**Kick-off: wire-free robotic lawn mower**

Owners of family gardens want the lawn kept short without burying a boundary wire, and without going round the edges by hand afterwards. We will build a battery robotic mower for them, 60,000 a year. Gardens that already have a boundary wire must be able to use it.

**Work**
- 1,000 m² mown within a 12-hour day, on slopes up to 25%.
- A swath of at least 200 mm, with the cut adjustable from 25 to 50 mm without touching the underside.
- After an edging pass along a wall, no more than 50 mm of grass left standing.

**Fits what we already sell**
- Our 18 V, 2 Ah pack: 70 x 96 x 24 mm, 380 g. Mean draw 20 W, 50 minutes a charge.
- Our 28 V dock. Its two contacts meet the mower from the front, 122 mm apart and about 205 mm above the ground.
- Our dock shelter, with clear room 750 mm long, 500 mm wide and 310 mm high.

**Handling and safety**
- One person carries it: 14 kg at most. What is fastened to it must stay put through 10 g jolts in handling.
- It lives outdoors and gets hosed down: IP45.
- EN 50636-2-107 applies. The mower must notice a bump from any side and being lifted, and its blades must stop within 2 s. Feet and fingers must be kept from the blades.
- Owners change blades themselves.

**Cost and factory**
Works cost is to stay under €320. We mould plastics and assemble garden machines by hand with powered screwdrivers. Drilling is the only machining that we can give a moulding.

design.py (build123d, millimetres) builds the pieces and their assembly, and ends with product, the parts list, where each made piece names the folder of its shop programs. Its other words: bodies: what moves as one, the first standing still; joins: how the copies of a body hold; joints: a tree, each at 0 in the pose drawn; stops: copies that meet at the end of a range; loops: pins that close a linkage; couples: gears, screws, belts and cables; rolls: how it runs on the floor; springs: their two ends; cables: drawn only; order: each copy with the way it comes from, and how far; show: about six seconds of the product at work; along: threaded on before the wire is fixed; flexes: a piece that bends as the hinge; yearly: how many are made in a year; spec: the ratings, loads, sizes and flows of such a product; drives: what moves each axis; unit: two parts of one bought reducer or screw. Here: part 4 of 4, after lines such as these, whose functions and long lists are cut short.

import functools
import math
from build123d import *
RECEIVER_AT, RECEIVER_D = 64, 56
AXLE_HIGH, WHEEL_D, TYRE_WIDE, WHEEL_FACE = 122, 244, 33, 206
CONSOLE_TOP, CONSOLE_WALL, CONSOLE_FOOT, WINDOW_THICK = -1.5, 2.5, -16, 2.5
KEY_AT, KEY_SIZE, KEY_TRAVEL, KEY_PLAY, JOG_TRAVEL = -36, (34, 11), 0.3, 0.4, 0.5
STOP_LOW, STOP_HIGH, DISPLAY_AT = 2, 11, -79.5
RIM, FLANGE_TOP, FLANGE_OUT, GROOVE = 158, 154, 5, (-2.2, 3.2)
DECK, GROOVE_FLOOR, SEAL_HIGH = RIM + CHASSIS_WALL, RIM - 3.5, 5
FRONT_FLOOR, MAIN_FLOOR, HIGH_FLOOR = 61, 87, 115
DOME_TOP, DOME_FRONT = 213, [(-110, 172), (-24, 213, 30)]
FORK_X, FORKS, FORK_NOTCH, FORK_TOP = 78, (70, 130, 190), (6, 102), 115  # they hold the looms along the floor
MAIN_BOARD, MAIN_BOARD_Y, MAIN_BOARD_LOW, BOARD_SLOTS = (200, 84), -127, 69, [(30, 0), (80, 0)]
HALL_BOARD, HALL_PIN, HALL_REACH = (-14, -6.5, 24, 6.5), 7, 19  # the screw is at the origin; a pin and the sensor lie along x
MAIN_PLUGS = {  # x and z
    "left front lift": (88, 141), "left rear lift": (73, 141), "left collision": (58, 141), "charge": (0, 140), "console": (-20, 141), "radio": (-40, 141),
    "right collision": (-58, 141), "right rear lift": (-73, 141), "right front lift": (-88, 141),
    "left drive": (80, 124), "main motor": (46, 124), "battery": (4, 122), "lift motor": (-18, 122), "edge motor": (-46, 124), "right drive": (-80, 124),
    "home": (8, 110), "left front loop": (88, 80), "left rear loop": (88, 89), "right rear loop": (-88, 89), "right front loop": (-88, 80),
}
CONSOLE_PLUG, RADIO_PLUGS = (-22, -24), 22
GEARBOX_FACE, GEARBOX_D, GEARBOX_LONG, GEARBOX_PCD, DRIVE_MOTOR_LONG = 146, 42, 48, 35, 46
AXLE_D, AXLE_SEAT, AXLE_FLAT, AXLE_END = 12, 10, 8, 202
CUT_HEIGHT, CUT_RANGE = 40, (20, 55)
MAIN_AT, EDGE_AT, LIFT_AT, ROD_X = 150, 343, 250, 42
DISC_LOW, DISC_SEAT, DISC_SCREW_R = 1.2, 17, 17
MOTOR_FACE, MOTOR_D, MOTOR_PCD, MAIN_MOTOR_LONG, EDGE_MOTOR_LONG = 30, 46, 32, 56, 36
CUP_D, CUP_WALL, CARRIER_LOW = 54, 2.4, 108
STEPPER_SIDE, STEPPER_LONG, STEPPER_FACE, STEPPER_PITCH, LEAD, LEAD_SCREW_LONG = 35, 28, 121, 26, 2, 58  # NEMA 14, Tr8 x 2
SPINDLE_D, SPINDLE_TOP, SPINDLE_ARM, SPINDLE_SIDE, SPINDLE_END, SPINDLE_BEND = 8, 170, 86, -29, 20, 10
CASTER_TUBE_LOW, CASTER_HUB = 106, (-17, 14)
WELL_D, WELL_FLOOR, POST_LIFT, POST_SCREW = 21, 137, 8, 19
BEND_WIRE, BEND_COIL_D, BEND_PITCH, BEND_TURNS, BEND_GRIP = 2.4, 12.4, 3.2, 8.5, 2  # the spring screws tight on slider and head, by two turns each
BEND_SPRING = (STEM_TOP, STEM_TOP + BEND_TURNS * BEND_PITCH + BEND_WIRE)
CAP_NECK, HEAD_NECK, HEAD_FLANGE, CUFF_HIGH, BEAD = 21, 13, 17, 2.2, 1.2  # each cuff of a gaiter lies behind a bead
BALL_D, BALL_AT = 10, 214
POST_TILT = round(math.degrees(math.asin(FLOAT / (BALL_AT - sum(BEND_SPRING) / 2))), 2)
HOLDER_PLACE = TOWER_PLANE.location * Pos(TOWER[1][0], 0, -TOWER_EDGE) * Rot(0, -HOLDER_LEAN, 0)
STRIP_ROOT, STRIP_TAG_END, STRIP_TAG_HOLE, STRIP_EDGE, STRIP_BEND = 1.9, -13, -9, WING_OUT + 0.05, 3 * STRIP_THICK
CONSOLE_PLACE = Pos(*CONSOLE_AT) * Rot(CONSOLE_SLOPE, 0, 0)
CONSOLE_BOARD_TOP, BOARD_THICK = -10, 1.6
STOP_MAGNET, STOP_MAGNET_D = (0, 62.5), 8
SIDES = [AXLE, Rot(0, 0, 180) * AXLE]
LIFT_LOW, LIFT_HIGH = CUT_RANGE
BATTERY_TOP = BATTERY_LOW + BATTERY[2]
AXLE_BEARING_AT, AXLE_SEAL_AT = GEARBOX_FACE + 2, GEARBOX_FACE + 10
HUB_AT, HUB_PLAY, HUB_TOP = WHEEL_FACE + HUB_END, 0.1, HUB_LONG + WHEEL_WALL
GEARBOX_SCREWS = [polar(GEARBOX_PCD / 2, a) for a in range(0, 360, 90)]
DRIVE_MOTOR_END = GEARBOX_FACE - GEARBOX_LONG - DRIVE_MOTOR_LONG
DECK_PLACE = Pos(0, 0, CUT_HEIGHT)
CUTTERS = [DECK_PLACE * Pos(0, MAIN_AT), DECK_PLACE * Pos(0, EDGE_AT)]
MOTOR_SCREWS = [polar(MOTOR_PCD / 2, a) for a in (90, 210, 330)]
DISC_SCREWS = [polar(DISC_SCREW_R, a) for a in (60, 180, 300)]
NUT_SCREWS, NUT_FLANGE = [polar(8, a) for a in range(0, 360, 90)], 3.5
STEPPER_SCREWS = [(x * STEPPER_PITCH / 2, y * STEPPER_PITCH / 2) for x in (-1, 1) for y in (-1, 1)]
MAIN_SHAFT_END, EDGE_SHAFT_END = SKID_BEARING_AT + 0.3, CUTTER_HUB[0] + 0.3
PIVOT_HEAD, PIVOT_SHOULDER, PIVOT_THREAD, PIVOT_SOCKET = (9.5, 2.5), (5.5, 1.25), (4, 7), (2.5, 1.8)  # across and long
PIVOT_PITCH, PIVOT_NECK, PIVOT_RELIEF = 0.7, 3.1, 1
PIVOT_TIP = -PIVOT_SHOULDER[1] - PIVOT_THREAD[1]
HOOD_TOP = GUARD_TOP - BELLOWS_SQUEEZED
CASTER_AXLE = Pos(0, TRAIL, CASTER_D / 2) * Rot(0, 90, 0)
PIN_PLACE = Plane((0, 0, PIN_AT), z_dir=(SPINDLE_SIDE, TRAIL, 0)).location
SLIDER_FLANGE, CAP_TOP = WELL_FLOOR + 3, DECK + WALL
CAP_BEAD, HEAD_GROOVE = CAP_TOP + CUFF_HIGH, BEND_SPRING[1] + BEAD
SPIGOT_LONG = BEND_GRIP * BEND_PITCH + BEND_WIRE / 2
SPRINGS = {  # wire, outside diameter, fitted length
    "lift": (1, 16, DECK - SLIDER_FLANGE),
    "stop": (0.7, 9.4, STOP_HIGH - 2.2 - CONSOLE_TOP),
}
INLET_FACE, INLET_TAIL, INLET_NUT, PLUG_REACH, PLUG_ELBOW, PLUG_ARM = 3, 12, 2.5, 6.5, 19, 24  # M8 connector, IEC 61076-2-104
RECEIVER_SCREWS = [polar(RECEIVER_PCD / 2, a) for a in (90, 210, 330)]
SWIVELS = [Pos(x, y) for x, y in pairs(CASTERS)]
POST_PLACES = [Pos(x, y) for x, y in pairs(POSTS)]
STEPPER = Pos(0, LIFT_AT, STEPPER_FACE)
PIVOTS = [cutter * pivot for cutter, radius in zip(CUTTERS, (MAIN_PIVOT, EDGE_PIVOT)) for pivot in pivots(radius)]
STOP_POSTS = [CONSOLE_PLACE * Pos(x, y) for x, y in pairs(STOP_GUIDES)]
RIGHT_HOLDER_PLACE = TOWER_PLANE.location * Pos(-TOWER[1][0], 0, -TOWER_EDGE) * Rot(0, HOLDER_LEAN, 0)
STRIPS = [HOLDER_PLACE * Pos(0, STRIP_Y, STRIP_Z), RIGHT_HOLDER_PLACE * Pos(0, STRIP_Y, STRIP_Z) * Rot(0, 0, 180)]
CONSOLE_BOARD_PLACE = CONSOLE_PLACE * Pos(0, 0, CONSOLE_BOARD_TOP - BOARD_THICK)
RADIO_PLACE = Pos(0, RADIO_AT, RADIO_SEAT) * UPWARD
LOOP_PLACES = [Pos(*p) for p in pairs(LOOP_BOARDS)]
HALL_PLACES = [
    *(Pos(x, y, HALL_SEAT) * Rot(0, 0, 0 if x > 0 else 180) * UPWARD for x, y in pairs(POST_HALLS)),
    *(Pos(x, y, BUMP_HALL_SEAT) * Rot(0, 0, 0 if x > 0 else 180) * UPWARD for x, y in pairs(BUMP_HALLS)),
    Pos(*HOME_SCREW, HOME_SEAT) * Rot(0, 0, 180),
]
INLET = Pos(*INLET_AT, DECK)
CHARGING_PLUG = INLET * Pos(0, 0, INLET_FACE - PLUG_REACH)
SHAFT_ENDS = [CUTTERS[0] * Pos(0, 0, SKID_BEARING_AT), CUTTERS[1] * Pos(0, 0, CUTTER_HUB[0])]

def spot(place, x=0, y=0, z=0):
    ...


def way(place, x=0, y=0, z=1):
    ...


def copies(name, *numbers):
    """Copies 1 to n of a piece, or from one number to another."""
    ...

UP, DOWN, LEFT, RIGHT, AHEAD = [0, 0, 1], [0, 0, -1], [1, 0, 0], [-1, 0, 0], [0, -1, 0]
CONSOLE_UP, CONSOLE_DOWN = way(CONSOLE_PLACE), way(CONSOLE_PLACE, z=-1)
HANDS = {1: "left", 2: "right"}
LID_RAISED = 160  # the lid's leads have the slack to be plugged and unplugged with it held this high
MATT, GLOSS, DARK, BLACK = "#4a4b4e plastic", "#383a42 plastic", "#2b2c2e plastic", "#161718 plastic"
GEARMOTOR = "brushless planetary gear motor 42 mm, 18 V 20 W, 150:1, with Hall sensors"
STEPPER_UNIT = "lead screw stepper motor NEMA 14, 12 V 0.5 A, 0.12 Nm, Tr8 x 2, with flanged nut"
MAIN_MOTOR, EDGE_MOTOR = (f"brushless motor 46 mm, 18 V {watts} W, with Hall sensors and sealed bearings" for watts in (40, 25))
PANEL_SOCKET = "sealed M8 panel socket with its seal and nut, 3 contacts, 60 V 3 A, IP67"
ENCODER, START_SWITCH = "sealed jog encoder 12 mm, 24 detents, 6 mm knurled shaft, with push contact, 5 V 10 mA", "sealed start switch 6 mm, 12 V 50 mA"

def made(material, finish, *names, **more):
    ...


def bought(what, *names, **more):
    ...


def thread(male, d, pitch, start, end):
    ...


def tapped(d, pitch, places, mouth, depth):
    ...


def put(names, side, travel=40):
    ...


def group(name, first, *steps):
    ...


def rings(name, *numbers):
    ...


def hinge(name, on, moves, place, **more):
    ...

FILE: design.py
def slide(name, on, moves, place, low, high):
    return {"name": name, "type": "slide", "on": on, "moves": moves, "at": spot(place), "axis": way(place), "range": [low, high]}


def drive_unit_steps(k, out, back):
    """A tube through the empty seal bore backs the bearing's inner ring as the shaft is pressed in; the seal follows, greased, over a fitting sleeve."""
    screws = (4 * k - 3, 4 * k)
    unit = group(f"drive unit {k}", f"Motor housing-{k}", put(rings("Axle bearing", k), back), put([f"Gearbox-{k}", f"Drive motor-{k}", f"Drive shaft-{k}"], back, 80), put(copies("Gearbox screw", *screws), out), put(f"Shaft seal-{k}", out, 60), put(f"Motor gasket-{k}", back, 120))
    return [unit, put(f"@drive unit {k}", out, 120), put(copies("Housing screw", *screws), out)]


def disc_steps(k, name):
    three = (3 * k - 2, 3 * k)
    disc = group(f"{name} disc", f"{name} disc-1", put(copies("Blade insert", *three), DOWN), put(f"Cutter hub-{k}", UP), put(copies("Disc screw", *three), DOWN), put(copies("Blade", *three), DOWN), put(copies("Blade screw", *three), DOWN))
    return [put(f"{name} guard-1", DOWN, 60), put(copies("Motor screw", *three), DOWN), disc, put(f"@{name} disc", DOWN)]


def caster_steps(k):
    wheel = group(f"caster wheel {k}", f"Caster wheel-{k}", put(f"Caster tyre-{k}", LEFT))
    caster = group(f"caster {k}", f"Caster spindle-{k}", put(f"Spindle pin-{k}", way(PIN_PLACE), 20), put(f"Spindle washer-{k + 2}", UP, 80), put(f"Push nut-{k}", LEFT, 50), wheel, put(f"@caster wheel {k}", LEFT, 50), put(f"Axle cap-{k}", LEFT))
    return [caster, put(f"@caster {k}", DOWN, 100), put(f"Spindle washer-{k}", UP, 15), put(f"Spindle nut-{k}", UP, 15)]


def wheel_steps(k, out):
    return [put(f"Wheel hub-{k}", out), group(f"wheel {k}", f"Wheel-{k}", put(f"Tyre-{k}", out)), put(f"@wheel {k}", out), *(put(f"{name}-{k}", out) for name in ("Wheel washer", "Wheel nut", "Wheel cap"))]


def post_steps(k):
    """A post is screwed together on the bench, with its slider held by the flange."""
    screwed = lambda name: {**put(f"{name}-{k}", UP, SPIGOT_LONG + 2), "lead": BEND_PITCH, "at": spot(POST_PLACES[k - 1])}
    post = group(f"post {k}", f"Post slider-{k}", put(f"Post magnet-{k}", DOWN), put(f"Lift spring-{k}", UP, 50), put(f"Post cap-{k}", UP, 50), screwed("Bending spring"), screwed("Post head"))
    return [post, put(f"Post O-ring-{k}", UP), put(f"@post {k}", UP, 50), put(copies("Post screw", 2 * k - 1, 2 * k), UP), put(f"Post gaiter-{k}", UP, 60)]


def lead(d, *points, finish="black rubber"):
    """A cable through points (x, y, z) on the chassis, or (x, y, z, body)."""
    spots = [Vector(*p[:3]) for p in points]
    legs = [(b - a).normalized() for a, b in zip(spots, spots[1:])]
    ways = [(a + b).normalized() for a, b in zip(legs[:1] + legs, legs + legs[-1:])]
    return {"d": d, "finish": finish, "through": [[(*p, "chassis")[3], list(p[:3]), [round(v, 3) for v in w]] for p, w in zip(points, ways)]}


def wires(*points):
    """Supply, ground and signal wire of a sensor, side by side."""
    middle = lead(1, *points)["through"]
    across = [Vector(w[1], -w[0]).normalized() if abs(w[2]) < 0.8 else Vector(1, 0) for *_, w in middle]
    return [lead(1, *([round(v, 2) for v in Vector(p) + n * k] for p, n in zip(points, across)), finish=f"{colour} plastic") for k, colour in ((-1.1, "red"), (0, "black"), (1.1, "white"))]


def slack(x, y, z, radius, rise=6):
    """A service loop: one level turn that a lead on its way to the tail enters and leaves at x, y; it lies to the right if radius is positive."""
    return [(round(x - radius + radius * math.cos(a), 1), round(y + abs(radius) * math.sin(a), 1), round(z + rise * a / math.tau, 1)) for a in (k * math.tau / 6 for k in range(7))]


def forks(side, z):
    return [(side * FORK_X, y, z) for y in FORKS]


def plug(name):
    """The first stretch of a lead, out of its plug on the main board."""
    x, z = MAIN_PLUGS[name]
    return (x, MAIN_BOARD_Y + 6, z), (x, MAIN_BOARD_Y + 22, z)


def hall_plug(number):
    """The last stretch of a lead, into the plug of a Hall board."""
    return [spot(HALL_PLACES[number], x, 0, BOARD_THICK + 1.7) for x in (HALL_BOARD[0] - 6, HALL_BOARD[0] + 3)]


def side_leads(k, hand, s):
    front, rear = ([spot(LOOP_PLACES[n], 0, y, z) for y, z in ((-6, 16), (0, 5))] for n in (k - 1, k + 1))
    tag, colour = STRIPS[k - 1], ("red plastic", "black plastic")[k - 1]
    return [
        lead(6, *plug(f"{hand} drive"), (s * 58, -68, AXLE_HIGH), (s * 24, -32, AXLE_HIGH), (s * (DRIVE_MOTOR_END - 6), 0, AXLE_HIGH), (s * DRIVE_MOTOR_END, 0, AXLE_HIGH)),
        *wires(*plug(f"{hand} front loop"), (s * 100, -90, 94), *front),
        *wires(*plug(f"{hand} rear loop"), (s * 70, -78, 99), (s * 48, -40, 106), (s * 42, 0, 110), (s * 52, 34, 113), (s * 74, 52, 114), *forks(s, FORK_TOP - (1.6 if s < 0 else 8)), (s * 76, 230, 122), (s * 68, 270, 138), (s * 62, 300, 146), *rear),
        *wires(*plug(f"{hand} front lift"), (s * 104, -98, 128), (s * 126, -95, 118), (s * 138, -72, 114), (s * 124, -44, 112), (s * 96, -38, 114), (s * 74, -48, 123), (s * 80, -61, 128), *hall_plug(k - 1)),
        *wires(*plug(f"{hand} rear lift"), (s * 76, -40, 148), (s * 84, 20, 149), (s * 116, 52, 142), (s * 134, 76, 134), (s * 116, 104, 130), (s * 80, 120, 130), (s * 62, 148, 130), *hall_plug(k + 1)),
        *wires(*plug(f"{hand} collision"), (s * 60, -40, 160), *slack(s * 74, 50, 176, s * 18), (s * 56, 82, 186), (s * 14, 94, 192), (s * 3, 108, 198), *hall_plug(k + 3)),
        # from the strip to the plug, with a loop that lets the body be raised to unscrew it; then from the socket to the main board
        lead(
            2, (*spot(tag, STRIP_TAG_END), "body"), (*spot(tag, STRIP_TAG_END - 8), "body"), (s * 3, -165, 184, "body"), (s * 2, -161, 171, "body"), (20, -150, 169 + s), (58, -138, 173 + s), (66, -122, 177 + s),
            *(spot(CHARGING_PLUG, PLUG_ARM + out, 0, PLUG_ELBOW + s) for out in (16, 0)), finish=colour,
        ),
        lead(1.6, spot(INLET, s * 1.5, 0, -INLET_TAIL), spot(INLET, s * 1.5, 1, -INLET_TAIL - 6), (16 + s * 1.5, -98, 132), (24 + s * 1.5, -50, 130), (11, -24 + s * 1.5, 134), (-2 - s * 1.5, -48, 138), (s * 2, MAIN_BOARD_Y + 18, MAIN_PLUGS["charge"][1]), (s * 2, MAIN_BOARD_Y + 4, MAIN_PLUGS["charge"][1]), finish=colour),
    ]


def cup_lead(y, long):
    """The last stretch of a cutting motor's lead, down its cup."""
    return [(0, y, CUT_HEIGHT + MOTOR_FACE + long + z, "cutting deck") for z in (14, 0)]


CABLES = [
    lead(4.5, *plug("battery"), (2, -84, 108), (0, -80, BATTERY_TOP + 4), (0, -80, BATTERY_TOP)),
    *(cable for k, hand in HANDS.items() for cable in side_leads(k, hand, 3 - 2 * k)),
    lead(6, *plug("main motor"), (32, -50, 140), (16, 10, 146), (10, 60, 152), (3, 104, 176, "cutting deck"), (0, 136, 174, "cutting deck"), *cup_lead(MAIN_AT, MAIN_MOTOR_LONG)),
    lead(6, *plug("edge motor"), (-56, -60, 140), (-66, 0, 150), *forks(-1, FORK_NOTCH[1] + 7.5), (-72, 262, 146), (-42, 305, 170, "cutting deck"), (-12, 335, 166, "cutting deck"), *cup_lead(EDGE_AT, EDGE_MOTOR_LONG)),
    lead(4, *plug("lift motor"), (-14, -50, 110), (-16, 4, 108), (-50, 32, 108), (-74, 48, 106), *forks(-1, FORK_NOTCH[1] + 2.2), (-74, 218, 106), (-56, 232, 107), (-30, 238, 106), (-STEPPER_SIDE / 2, 240, 106)),
    *wires(*plug("home"), (12, -50, 108), (22, 6, 108), (44, 34, 108), (74, 52, 106), *forks(1, FORK_NOTCH[1] + 2), (76, 206, 114), *hall_plug(6)),
    lead(4.5, *plug("console"), (-20, -40, 154), (-18, 30, 164), *slack(-14, 84, 168, 20, 10), (-26, 130, 186), (-22, 180, 187), (-20, 234, 185), spot(CONSOLE_BOARD_PLACE, *CONSOLE_PLUG, -8), spot(CONSOLE_BOARD_PLACE, *CONSOLE_PLUG, -3)),
    lead(0.3, *(spot(CONSOLE_PLACE, 0, y, z) for y, z in ((-62, -5.5), (-58, -7.5), (-52, -9), (-47, -9))), finish="#c98a2b plastic"),
    lead(3, *plug("radio"), (-34, -70, 154), *slack(-26, -34, 164, 18), (-23, -6, 176), *(spot(RADIO_PLACE, -RADIO_PLUGS, 0, z) for z in (14, 5))),
    lead(3, (0, RECEIVER_AT, DOME_TOP - 5), (0, RECEIVER_AT, DOME_TOP - 14), (6, 48, 182), (17, 20, 178), *(spot(RADIO_PLACE, RADIO_PLUGS, 0, z) for z in (14, 5))),
]

CONSOLE_STEPS = [
    group("console board", "Console board-1", put(["Encoder-1", "Encoder shaft-1"], CONSOLE_UP), put("Encoder O-ring-1", CONSOLE_UP), put(["Start switch-1", "Start plunger-1"], CONSOLE_UP)),
    group("jog wheel", "Jog wheel-1", put("Light ring-1", CONSOLE_UP)),
    group("stop button", "Stop button-1", put("Stop magnet-1", CONSOLE_DOWN), put(copies("Stop spring", 4), CONSOLE_DOWN)),
    put("Window-1", CONSOLE_UP), put("Display-1", CONSOLE_DOWN), put("Start key-1", CONSOLE_DOWN), put("Key membrane-1", CONSOLE_DOWN), put("@console board", CONSOLE_DOWN), put(copies("Console board screw", 4), CONSOLE_DOWN),
    put("@jog wheel", CONSOLE_UP), put("@stop button", CONSOLE_UP), put(copies("Stop washer", 4), CONSOLE_DOWN), put(copies("Stop screw", 4), CONSOLE_DOWN), put("Console gasket-1", CONSOLE_DOWN),
]

ORDER = [
    {"put": ["Lower chassis-1"]},
    put(rings("Caster bearing", 1), UP), put(rings("Caster bearing", 2), UP), put(copies("Caster spacer", 2), DOWN, 60), put(rings("Caster bearing", 3), DOWN), put(rings("Caster bearing", 4), DOWN),
    *drive_unit_steps(1, LEFT, RIGHT), *drive_unit_steps(2, RIGHT, LEFT),
    put(copies("Guide rod", 2), UP, 80), put("Hall board-7", UP, 50), put("Hall board screw-7", UP, 50),
    group("lift motor", ["Lift motor-1", "Lead screw-1", "Lift nut-1"], put("Lift bracket-1", UP, 70), put(copies("Lift motor screw", 4), UP)),
    put("@lift motor", UP, 80), put(copies("Bellows", 2), DOWN, 80),
    group("carrier", "Motor carrier-1", put("Guide bush-1", UP), put("Guide bush-2", DOWN), put("Home magnet-1", DOWN), put(copies("Motor O-ring", 2), UP, 110)),
    put("@carrier", UP, 130), put(copies("Lift nut screw", 4), UP), put(copies("Bracket screw", 2), UP, 70), put(copies("Rod clip", 2), RIGHT, 15),
    put(["Main motor-1", "Main shaft-1"], UP, 130), put(["Edge motor-1", "Edge shaft-1"], UP, 130),
    *disc_steps(1, "Main"), *disc_steps(2, "Edge"),
    group("skid housing", "Skid housing-1", put(rings("Skid bearing", 1), DOWN)), put("@skid housing", DOWN),
    put(copies("Lock washer", 2), DOWN), put(copies("Shaft screw", 2), DOWN), put("Skid plate-1", DOWN), put("Skid cap-1", DOWN), put(copies("Skid screw", 3), DOWN), put("Edge comb-1", DOWN), put(copies("Comb screw", 4), DOWN),
    put("Battery-1", UP, 100), put("Battery pad-1", UP, 100), put("Battery holder-1", UP, 100), put(copies("Battery screw", 4), UP, 100),
    put(copies("Loop board", 4), UP, 100), put(copies("Loop board screw", 8), UP, 100), put("Main board-1", UP, 100), put("Chassis seal-1", UP),
    group(
        "upper chassis", "Upper chassis-1", put(["Charging socket-1", "Vent-1", *copies("Bump buffer", 4)], UP), put(["Socket nut-1", "Board pad-1"], DOWN), *(step for k in range(1, 5) for step in post_steps(k)),
        group("console", "Console-1", *CONSOLE_STEPS), put("@console", CONSOLE_UP), put(copies("Console screw", 6), CONSOLE_DOWN, 60),
        put("Receiver O-ring-1", UP), put("Satellite receiver-1", UP), put(copies("Receiver screw", 3), DOWN, 70), put("Radio board-1", DOWN, 70), put(copies("Radio board screw", 4), DOWN, 70),
        put(copies("Hall board", 6), DOWN, 70), put(copies("Hall board screw", 6), DOWN, 70),
    ),
    put("@upper chassis", UP, LID_RAISED), put(copies("Chassis screw", 14), UP, 60), put("Charging plug-1", UP),
    *caster_steps(1), *caster_steps(2), *wheel_steps(1, LEFT), *wheel_steps(2, RIGHT),
    group(
        "body", "Body-1", put(copies("Post socket", 4), DOWN), put(copies("Collision magnet", 4), DOWN),
        group("left contact", "Left contact holder-1", put("Charging strip-1", way(HOLDER_PLACE, 1, 0, 0))),
        group("right contact", "Right contact holder-1", put("Charging strip-2", way(RIGHT_HOLDER_PLACE, -1, 0, 0))),
        group("nose", "Nose-1", put("@left contact", LEFT), put("@right contact", RIGHT)),
        put("@nose", UP, 120), put(copies("Nose screw", 4), DOWN), put("Front insert-1", DOWN), put(copies("Insert screw", 2), DOWN), put("Skirt-1", DOWN, 160), put(copies("Skirt screw", 4), DOWN, 100),
    ),
    put("@body", UP, 260), {"put": ["Flap-1"], "path": [[0, 0, -12], [0, 60, 0]]}, put(copies("Flap screw", 4), DOWN),
    put("Module cover-1", UP), group("top cover", "Top cover-1", put("Name plate-1", UP)), put("@top cover", UP, 120),
]

product = {
    "name": "Robotic lawn mower",
    "yearly": 60000,
    "pieces": {
        **made("ASA", MATT, "Body", "Module cover", "Nose", "Left contact holder", "Right contact holder", "Console", "Wheel cap"),
        **made("ASA", GLOSS, "Top cover", "Name plate"),
        **made("PP", MATT, "Skirt", "Flap", "Front insert"),
        **made("PP-GF30", "#b9babc plastic", "Wheel"),
        **made("PP", DARK, "Caster wheel"),
        **made("TPE", "black rubber", "Tyre", "Caster tyre"),
        **made("PP-GF30", DARK, "Lower chassis", "Upper chassis", "Battery holder", "Main guard", "Edge guard"),
        **made("PA6-GF30", BLACK, "Motor housing", "Motor carrier", "Main disc", "Edge disc", "Skid housing", "Skid cap", "Post slider"),
        **made("acetal (POM)", "white plastic", "Post cap", "Post head"),
        **made("PC", BLACK, "Window"),  # smoked, so that display and lights shine through
        **made("PC", "white plastic", "Light ring"),
        **made("ASA", BLACK, "Jog wheel", "Start key"),
        **made("ASA", "#d5343a plastic", "Stop button"),
        **made("rubber EPDM", "black rubber", "Bellows", "Post gaiter", "Post socket", "Key membrane"),
        **made("rubber EPDM", "black rubber", "Bump buffer"),
        **made("foam", "black foam", "Motor gasket", "Console gasket"),
        **made("phosphor bronze", "bronze", "Charging strip"),
        **made("sintered stainless steel", "stainless steel", "Wheel hub"),
        **made("sintered stainless steel", "stainless steel", "Cutter hub", threads=tapped(3, 0.5, DISC_SCREWS, DISC_SEAT, 4)),
        **made("stainless steel 303", "stainless steel", "Guide rod"),
        **made("galvanised steel DX51D", "zinc steel", "Lift bracket"),
        **made("stainless steel 420", "stainless steel", "Blade"),
        **made("bolt steel 23MnB4", "zinc steel", "Blade screw", threads=[thread(True, PIVOT_THREAD[0], PIVOT_PITCH, (0, 0, -PIVOT_SHOULDER[1] - PIVOT_RELIEF), (0, 0, PIVOT_TIP))]),
        **made("aluminium 5052-H32", "aluminium", "Skid plate", "Edge comb"),
        **made("stainless steel 304", "stainless steel", "Caster spindle", threads=[thread(True, 8, 1.25, (0, 0, SPINDLE_TOP), (0, 0, RIM))]),
        **made("stainless steel 304", "stainless steel", "Lift spring", "Stop spring"),
        **made("spring steel", "zinc steel", "Bending spring"),
        **made("FR4", "green", "Main board", "Console board", "Radio board", "Loop board", "Hall board"),
        **bought("EPDM foam sealing strip 5 x 5, 1.55 m", "Chassis seal", material="foam", finish="black foam", grams=9),
        **bought("self-adhesive EPDM foam pad 50 x 40 x 3", "Battery pad", material="foam", finish="black foam", grams=1),
        **bought("EPDM foam pad 24 x 5 x 5", "Board pad", material="foam", finish="black foam", grams=0.1),
        **bought(PANEL_SOCKET, "Charging socket", finish="nickel", grams=6, threads=[thread(True, 10, 0.75, (0, 0, -INLET_TAIL), (0, 0, 0)), *tapped(8, 1, [(0, 0)], INLET_FACE, -7)]),
        **bought(PANEL_SOCKET, "Socket nut", finish="nickel", grams=1, threads=tapped(10, 0.75, [(0, 0)], 0, INLET_NUT)),
        **bought("sealed angled M8 plug, moulded on, 3 pins, 60 V 3 A, IP67", "Charging plug", finish=BLACK, grams=6, threads=[thread(True, 8, 1, (0, 0, 0), (0, 0, PLUG_REACH))]),
        **bought("snap-in membrane vent with its O-ring, for a 12 mm hole, IP67", "Vent", material="PA6", finish=BLACK, grams=2),
        **bought("lithium-ion battery pack 18 V 2 Ah, 5 x 18650, with protection board and thermistor", "Battery", finish="#2a5db0 plastic", grams=380),
        **bought("RTK satellite receiver with antenna, 5 V 0.6 W, IP67", "Satellite receiver", finish=BLACK, grams=95, threads=tapped(3, 0.5, RECEIVER_SCREWS, 0, 7)),
        **bought("2.8 inch colour TFT display 320 x 240, 3.3 V 0.3 W", "Display", material="glass", finish=BLACK, grams=22),
        **bought(ENCODER, "Encoder", "Encoder shaft", finish="steel", grams=3),
        **bought(START_SWITCH, "Start switch", "Start plunger", finish=BLACK, grams=0.2),
        **bought(GEARMOTOR, "Drive motor", finish="blackened steel", grams=290),
        **bought(GEARMOTOR, "Gearbox", finish="steel", grams=350, threads=tapped(3, 0.5, GEARBOX_SCREWS, GEARBOX_FACE, -8)),
        **bought(GEARMOTOR, "Drive shaft", finish="steel", grams=58, threads=[thread(True, 8, 1.25, (0, 0, AXLE_END), (0, 0, HUB_AT + HUB_TOP))]),
        **bought(STEPPER_UNIT, "Lift motor", finish="blackened steel", grams=130, threads=tapped(3, 0.5, STEPPER_SCREWS, 0, -5.5)),
        **bought(STEPPER_UNIT, "Lead screw", finish="stainless steel", grams=26),
        **bought(STEPPER_UNIT, "Lift nut", finish="brass", grams=14, threads=tapped(3, 0.5, NUT_SCREWS, 0, -NUT_FLANGE)),
        **bought(MAIN_MOTOR, "Main motor", finish="blackened steel", grams=430, threads=tapped(4, 0.7, MOTOR_SCREWS, MOTOR_FACE, 9)),
        **bought(MAIN_MOTOR, "Main shaft", finish="steel", grams=42, threads=tapped(5, 0.8, [(0, 0)], MAIN_SHAFT_END, 12)),
        **bought(EDGE_MOTOR, "Edge motor", finish="blackened steel", grams=280, threads=tapped(4, 0.7, MOTOR_SCREWS, MOTOR_FACE, 9)),
        **bought(EDGE_MOTOR, "Edge shaft", finish="steel", grams=27, threads=tapped(5, 0.8, [(0, 0)], EDGE_SHAFT_END, 12)),
        **bought("BEARING 6901-2RS", "Axle bearing inner", "Axle bearing outer"),
        **bought("BEARING 608-2RS", "Skid bearing inner", "Skid bearing outer", "Caster bearing inner", "Caster bearing outer"),
        **bought("rotary shaft seal 12 x 22 x 7, type A, nbr", "Shaft seal", material="rubber NBR", finish="black rubber", grams=4),
        **bought("sintered bronze bush 8 x 12 x 8", "Guide bush", material="sintered bronze", finish="bronze", grams=3.4),
        **bought("aluminium spacer sleeve 8.2 x 12 x 38", "Caster spacer", material="aluminium 6061-T6", finish="aluminium", grams=6),
        **bought("slotted spring pin ISO 8752 2.5 x 16, heavy duty", "Spindle pin", material="spring steel", finish="blackened steel", grams=0.4),
        **bought("capped push nut for an 8 mm shaft", "Axle cap", material="spring steel", finish="zinc steel", grams=2),
        **bought("large washer ISO7093 M3, 9 x 0.8", "Stop washer", material="mild steel S235", finish="zinc steel", grams=0.4),
        **bought("large washer ISO7093 M8, 24 x 2", "Wheel washer", material="mild steel S235", finish="zinc steel", grams=6),
        **bought("MAGNET 6x3", "Post magnet", "Home magnet"),
        **bought("MAGNET 8x3-N35", "Stop magnet"),
        **bought("MAGNET 12x3", "Collision magnet"),
        **bought("DIN6799 7", "Rod clip"),
        **bought("INSERT M4x8", "Blade insert"),
        **bought("ISO7040 M8", "Wheel nut", "Spindle nut"),
        **bought("ISO7089 M8", "Spindle washer"),
        **bought("push nut for an 8 mm shaft", "Push nut", material="spring steel", finish="zinc steel", grams=0.5),
        **bought("ORING 24x1.5", "Post O-ring"),
        **bought("ORING 48x1.5", "Receiver O-ring"),
        **bought("ORING 40x1.5", "Motor O-ring"),
        **bought("ORING 7x1.5", "Encoder O-ring"),
        **bought("wedge lock washer pair M5, 5.4 x 10.8 x 1.8", "Lock washer", material="spring steel", finish="zinc steel", grams=1),
        **bought("ISO4762 M5x10", "Shaft screw"),
        **bought("ISO7380 M4x12 with locking patch", "Motor screw"),
        **bought("ISO4762 M3x8 with locking patch and a seal under the head", "Gearbox screw"),
        **bought("ISO4762 M3x8 with locking patch", "Receiver screw"),
        **bought("ISO4762 M3x6 with locking patch", "Lift motor screw", "Lift nut screw", "Disc screw"),
        **bought("TAPPING 4.2x16", "Chassis screw", "Battery screw", "Skirt screw", "Flap screw"),
        **bought("TAPPING 4.2x13", "Housing screw", "Bracket screw", "Nose screw", "Insert screw"),
        **bought("TAPPING 2.9x13", "Post screw", "Console screw", "Skid screw", "Comb screw"),
        **bought("TAPPING 2.9x9.5", "Stop screw"),
        **bought("TAPPING 2.2x6.5", "Hall board screw", "Loop board screw", "Radio board screw", "Console board screw"),
    },
    "bodies": {
        "chassis": ["Lower chassis-1"],
        **{f"{hand} wheel": [f"{name}-{k}" for name in ("Wheel", "Tyre", "Wheel cap", "Wheel hub", "Wheel washer", "Wheel nut", "Drive shaft", "Axle bearing inner")] for k, hand in HANDS.items()},
        **{f"{hand} swivel": [*(f"{name}-{k}" for name in ("Caster spindle", "Caster spacer", "Spindle pin", "Spindle nut", "Push nut", "Axle cap")), *(f"{name}-{n}" for name in ("Caster bearing inner", "Spindle washer") for n in (k, k + 2))] for k, hand in HANDS.items()},
        **{f"{hand} caster": [f"Caster wheel-{k}", f"Caster tyre-{k}"] for k, hand in HANDS.items()},
        "cutting deck": ["Motor carrier-1", "Lift nut-1", "Home magnet-1", "Main motor-1", "Edge motor-1", "Main guard-1", "Edge guard-1", "Edge comb-1", *copies("Lift nut screw", 4), *copies("Guide bush", 2), *copies("Motor screw", 6), *copies("Motor O-ring", 2), *copies("Comb screw", 4)],
        "lead screw": ["Lead screw-1"],
        "main disc": ["Main disc-1", "Main shaft-1", "Cutter hub-1", "Lock washer-1", "Shaft screw-1", "Skid bearing inner-1", *(c for name in ("Disc screw", "Blade insert", "Blade screw") for c in copies(name, 3))],
        "edge disc": ["Edge disc-1", "Edge shaft-1", "Cutter hub-2", "Lock washer-2", "Shaft screw-2", *(c for name in ("Disc screw", "Blade insert", "Blade screw") for c in copies(name, 4, 6))],
        "skid plate": ["Skid plate-1", "Skid housing-1", "Skid cap-1", "Skid bearing outer-1", *copies("Skid screw", 3)],
        **{f"blade {k}": [f"Blade-{k}"] for k in range(1, 7)},
        "post sliders": [*copies("Post slider", 4), *copies("Post magnet", 4), *copies("Bending spring", 4)],  # each slider rises by itself when a corner is lifted
        **{f"post head {k}": [f"Post head-{k}"] for k in range(1, 5)},
        "body": [
            "Body-1", "Top cover-1", "Name plate-1", "Module cover-1", "Nose-1", "Left contact holder-1", "Right contact holder-1", "Skirt-1", "Flap-1", "Front insert-1",
            *(c for name in ("Post socket", "Collision magnet", "Nose screw", "Skirt screw", "Flap screw") for c in copies(name, 4)), *(c for name in ("Charging strip", "Insert screw") for c in copies(name, 2)),
        ],
        "jog wheel": ["Jog wheel-1", "Light ring-1", "Encoder shaft-1"],
        "start key": ["Start key-1", "Start plunger-1"],
        "stop button": ["Stop button-1", "Stop magnet-1", *copies("Stop washer", 4), *copies("Stop screw", 4)],
    },

    "joins": [  # covers and wheel caps snap over ramps, to be pulled off by hand; the bearings' moulded seats only centre them, and shoulders, nuts and caps hold them in
        ["Top cover-1", "Body-1", "snap"], ["Module cover-1", "Body-1", "snap"], ["Name plate-1", "Top cover-1", "glue"],
        ["Left contact holder-1", "Nose-1", "weld"], ["Right contact holder-1", "Nose-1", "weld"], ["Charging strip-1", "Left contact holder-1", "glue"], ["Charging strip-2", "Right contact holder-1", "glue"],
        ["Vent-1", "Upper chassis-1", "snap"], ["Battery pad-1", "Battery-1", "glue"], ["Board pad-1", "Upper chassis-1", "press"], ["Key membrane-1", "Console-1", "glue"],
        ["Window-1", "Console-1", "glue"], ["Display-1", "Window-1", "glue"], ["Light ring-1", "Jog wheel-1", "glue"], ["Jog wheel-1", "Encoder shaft-1", "press"],
        ["Encoder-1", "Console board-1", "solder"], ["Start switch-1", "Console board-1", "solder"], ["Start key-1", "Start plunger-1", "rests"],
        ["Stop magnet-1", "Stop button-1", "glue"], ["Home magnet-1", "Motor carrier-1", "glue"], ["Skid bearing outer-1", "Skid housing-1", "press"],
        *([f"{a}-{k}", f"{b}-{k}", how] for k in HANDS for a, b, how in (
            ("Tyre", "Wheel", "overmould"), ("Wheel cap", "Wheel", "snap"), ("Axle bearing outer", "Motor housing", "press"), ("Axle bearing inner", "Drive shaft", "press"), ("Shaft seal", "Motor housing", "press"),
            ("Caster tyre", "Caster wheel", "overmould"), ("Spindle pin", "Caster spindle", "press"), ("Axle cap", "Caster spindle", "press"), ("Push nut", "Caster spindle", "press"),
        )),
        *([f"{a}-{k}", f"{b}-{k}", how] for k in range(1, 5) for a, b, how in (("Post magnet", "Post slider", "glue"), ("Post gaiter", "Post cap", "press"), ("Bending spring", "Post slider", "press"), ("Bending spring", "Post head", "press"))),
        *([c, host, how] for name, count, host, how in (
            ("Guide rod", 2, "Lower chassis-1", "press"), ("Caster bearing outer", 4, "Lower chassis-1", "press"), ("Bellows", 2, "Lower chassis-1", "press"), ("Bump buffer", 4, "Upper chassis-1", "press"),
            ("Guide bush", 2, "Motor carrier-1", "glue"), ("Post socket", 4, "Body-1", "glue"), ("Collision magnet", 4, "Body-1", "glue"),
        ) for c in copies(name, count)),
        *([f"Rod clip-{k}", f"Guide rod-{k}", "snap"] for k in HANDS),
        *(["Main disc-1" if k < 4 else "Edge disc-1", f"Blade insert-{k}", "overmould"] for k in range(1, 7)),
    ],
    "joints": [
        *({**hinge(f"{hand} drive", "chassis", f"{hand} wheel", SIDES[k - 1] * Pos(0, 0, AXLE_BEARING_AT)), "axis": LEFT} for k, hand in HANDS.items()),
        *(hinge(f"{hand} swivel", "chassis", f"{hand} swivel", SWIVELS[k - 1] * Pos(0, 0, CASTER_TUBE_LOW)) for k, hand in HANDS.items()),
        *(hinge(f"{hand} caster", f"{hand} swivel", f"{hand} caster", SWIVELS[k - 1] * CASTER_AXLE) for k, hand in HANDS.items()),
        slide("cutting height", "chassis", "cutting deck", DECK_PLACE * Pos(0, LIFT_AT, CARRIER_LOW), LIFT_LOW - CUT_HEIGHT, LIFT_HIGH - CUT_HEIGHT),
        hinge("lead screw", "chassis", "lead screw", STEPPER),
        hinge("main disc", "cutting deck", "main disc", CUTTERS[0] * Pos(0, 0, MOTOR_FACE)),
        hinge("edge disc", "cutting deck", "edge disc", CUTTERS[1] * Pos(0, 0, MOTOR_FACE)),
        hinge("skid plate", "main disc", "skid plate", SHAFT_ENDS[0]),
        *(hinge(f"blade {k}", "main disc" if k < 4 else "edge disc", f"blade {k}", place) for k, place in enumerate(PIVOTS, 1)),
        slide("body lift", "chassis", "post sliders", POST_PLACES[0] * Pos(0, 0, DECK), 0, POST_LIFT),
        # the posts bend sideways as they do fore and aft, so the body floats 8 every way, on 7 N/mm, up to its buffers
        *({**hinge(f"post {k}", "post sliders", f"post head {k}", place * Pos(0, 0, sum(BEND_SPRING) / 2)), "axis": LEFT, "range": [-POST_TILT, POST_TILT], "flexes": f"Bending spring-{k}"} for k, place in enumerate(POST_PLACES, 1)),
        {"name": "body float", "type": "ball", "on": "post head 1", "moves": "body", "at": spot(POST_PLACES[0], z=BALL_AT), "axis": UP},
        {**slide("jog wheel", "chassis", "jog wheel", CONSOLE_PLACE, -JOG_TRAVEL, 0), "type": "turn-slide"},
        slide("start key", "chassis", "start key", CONSOLE_PLACE * Pos(0, KEY_AT), -KEY_TRAVEL, 0),
        slide("stop button", "chassis", "stop button", CONSOLE_PLACE * Pos(*STOP_MAGNET), CONSOLE_TOP - STOP_LOW, 0),
    ],
    "loops": [{"between": [f"post head {k}", "body"], "type": "ball", "at": spot(POST_PLACES[k - 1], z=BALL_AT), "axis": LEFT} for k in (2, 3, 4)],
    "couples": [{"follows": "lead screw", "drive": "cutting height", "ratio": -360 / LEAD, "between": ["Lead screw-1", "Lift nut-1"], "unit": True}],
    "stops": [
        {"joint": "cutting height", "at": LIFT_LOW - CUT_HEIGHT, "between": ["Motor carrier-1", "Lower chassis-1"]},
        {"joint": "cutting height", "at": LIFT_HIGH - CUT_HEIGHT, "between": ["Motor carrier-1", "Rod clip-1"]},
        {"joint": "body lift", "at": 0, "between": ["Post slider-1", "Upper chassis-1"]},
        {"joint": "body lift", "at": POST_LIFT, "between": ["Post slider-1", "Post cap-1"]},
        *({"joint": f"post {k}", "at": end, "between": ["Body-1", f"Bump buffer-{k}"]} for k in range(1, 5) for end in (-POST_TILT, POST_TILT)),
        {"joint": "stop button", "at": 0, "between": ["Stop washer-1", "Console-1"]},
        {"joint": "stop button", "at": CONSOLE_TOP - STOP_LOW, "between": ["Stop button-1", "Console-1"]},
    ],
    "springs": [
        *({"copy": f"Lift spring-{k}", "from": ["post sliders", spot(place, z=SLIDER_FLANGE)], "to": ["chassis", spot(place, z=DECK)]} for k, place in enumerate(POST_PLACES, 1)),
        *({"copy": f"Bending spring-{k}", "from": ["post sliders", spot(place, z=BEND_SPRING[0])], "to": [f"post head {k}", spot(place, z=BEND_SPRING[1])]} for k, place in enumerate(POST_PLACES, 1)),
        # gaiters and bellows are seals that stretch between two bodies, with 4 N at most
        *({"copy": f"Post gaiter-{k}", "from": ["chassis", spot(place, z=CAP_TOP)], "to": [f"post head {k}", spot(place, z=HEAD_GROOVE + CUFF_HIGH)]} for k, place in enumerate(POST_PLACES, 1)),
        *({"copy": f"Bellows-{k}", "from": ["chassis", spot(place, z=HIGH_FLOOR - CUT_HEIGHT)], "to": ["cutting deck", spot(place, z=HOOD_TOP)]} for k, place in enumerate(CUTTERS, 1)),
        *({"copy": f"Stop spring-{k}", "from": ["chassis", spot(place, z=CONSOLE_TOP)], "to": ["stop button", spot(place, z=CONSOLE_TOP + SPRINGS["stop"][2])]} for k, place in enumerate(STOP_POSTS, 1)),
    ],
    "drives": [
        *({"joint": f"{hand} drive", "by": [f"Gearbox-{k}", f"Drive shaft-{k}"], "rated": 3, "peak": 6, "speed": 216} for k, hand in HANDS.items()),
        {"joint": "cutting height", "by": ["Lift motor-1", "Lead screw-1"], "rated": 80, "peak": 120, "speed": 4},
        {"joint": "main disc", "by": ["Main motor-1", "Main shaft-1"], "rated": 0.15, "peak": 0.3, "speed": 13800},
        {"joint": "edge disc", "by": ["Edge motor-1", "Edge shaft-1"], "rated": 0.07, "peak": 0.15, "speed": 19200},
    ],
    "rolls": {"along": AHEAD, "wheels": [*([f"{hand} drive", f"Tyre-{k}"] for k, hand in HANDS.items()), *([f"{hand} caster", f"Caster tyre-{k}"] for k, hand in HANDS.items())]},
    # Supply rails
    #   28 V 2 A from the dock: charging strips, two wires, sealed plug and socket, fuse, and a charger on the main board that needs neither pack nor controller (2.2 A to 20.9 V)
    #   18 V, 10 A fused: battery with its protection board and thermistor, battery lead, main switch on the main board, all five motor drivers and the converter
    #     the jog wheel's push or the dock closes the main switch; a long push or a low pack opens it, and leaves every motor and rail dead
    #   5 V 1 A: step-down converter on the main board; the motors' Hall sensors, console, radio board and receiver
    #   3.3 V 0.3 A: regulators on the main, console and radio boards; Hall boards and loop boards
    # Loads and inputs, each by its own lead and keyed plug on the main board
    #   drive motors (2.1 A peak), main motor (5 A peak), edge motor (3.5 A peak): a three-phase driver each, with the motor's Hall sensors as encoder; the drivers brake them
    #   lift motor (0.47 A, only while it moves): stepper driver; its home sensor, four lift sensors and two collision sensors: linear Hall boards on analogue inputs, which read zero if a wire breaks
    #   boundary wire coils, two in front and two in the tail: loop boards on analogue inputs; receiver: by its lead to the radio board
    #   display, jog encoder, start switch and stop sensor: console board
    #   stop: the button, a broken console lead or the watchdog clears a latch, which brakes all motors without the controller and shuts the drivers down 1.6 s later; only the start key sets it again
    # Leads of 3 and more across have several cores.
    "cables": CABLES,
    "order": ORDER,  # tyres and blade inserts, put on here, are moulded in
    "show": [
        {"move": {"jog wheel.turn": 90, "cutting height": LIFT_HIGH - CUT_HEIGHT}, "seconds": 1},
        {"move": {"start key": -KEY_TRAVEL, "cutting height": -15, "main disc": -720, "skid plate": 720, "edge disc": -1080}, "seconds": 1.5},
        {"move": {"start key": 0, "roll": 500, "main disc": -3600, "skid plate": 3600, "edge disc": -5040}, "seconds": 2.5, "steady": True},
        {"move": {"post 1": -POST_TILT}, "seconds": 0.3},
        {"move": {"roll": 350, "post 1": 0, "left swivel": 180, "right swivel": 180, "main disc": -4680, "skid plate": 4680, "edge disc": -6480}, "seconds": 1},
        {"move": {"stop button": CONSOLE_TOP - STOP_LOW}, "seconds": 0.4},
    ],
    "spec": {"size": [680, 440, 280], "grams": 12600, "volts": 18, "watts": 20, "ip": 45, "run_hours": 0.83},
}
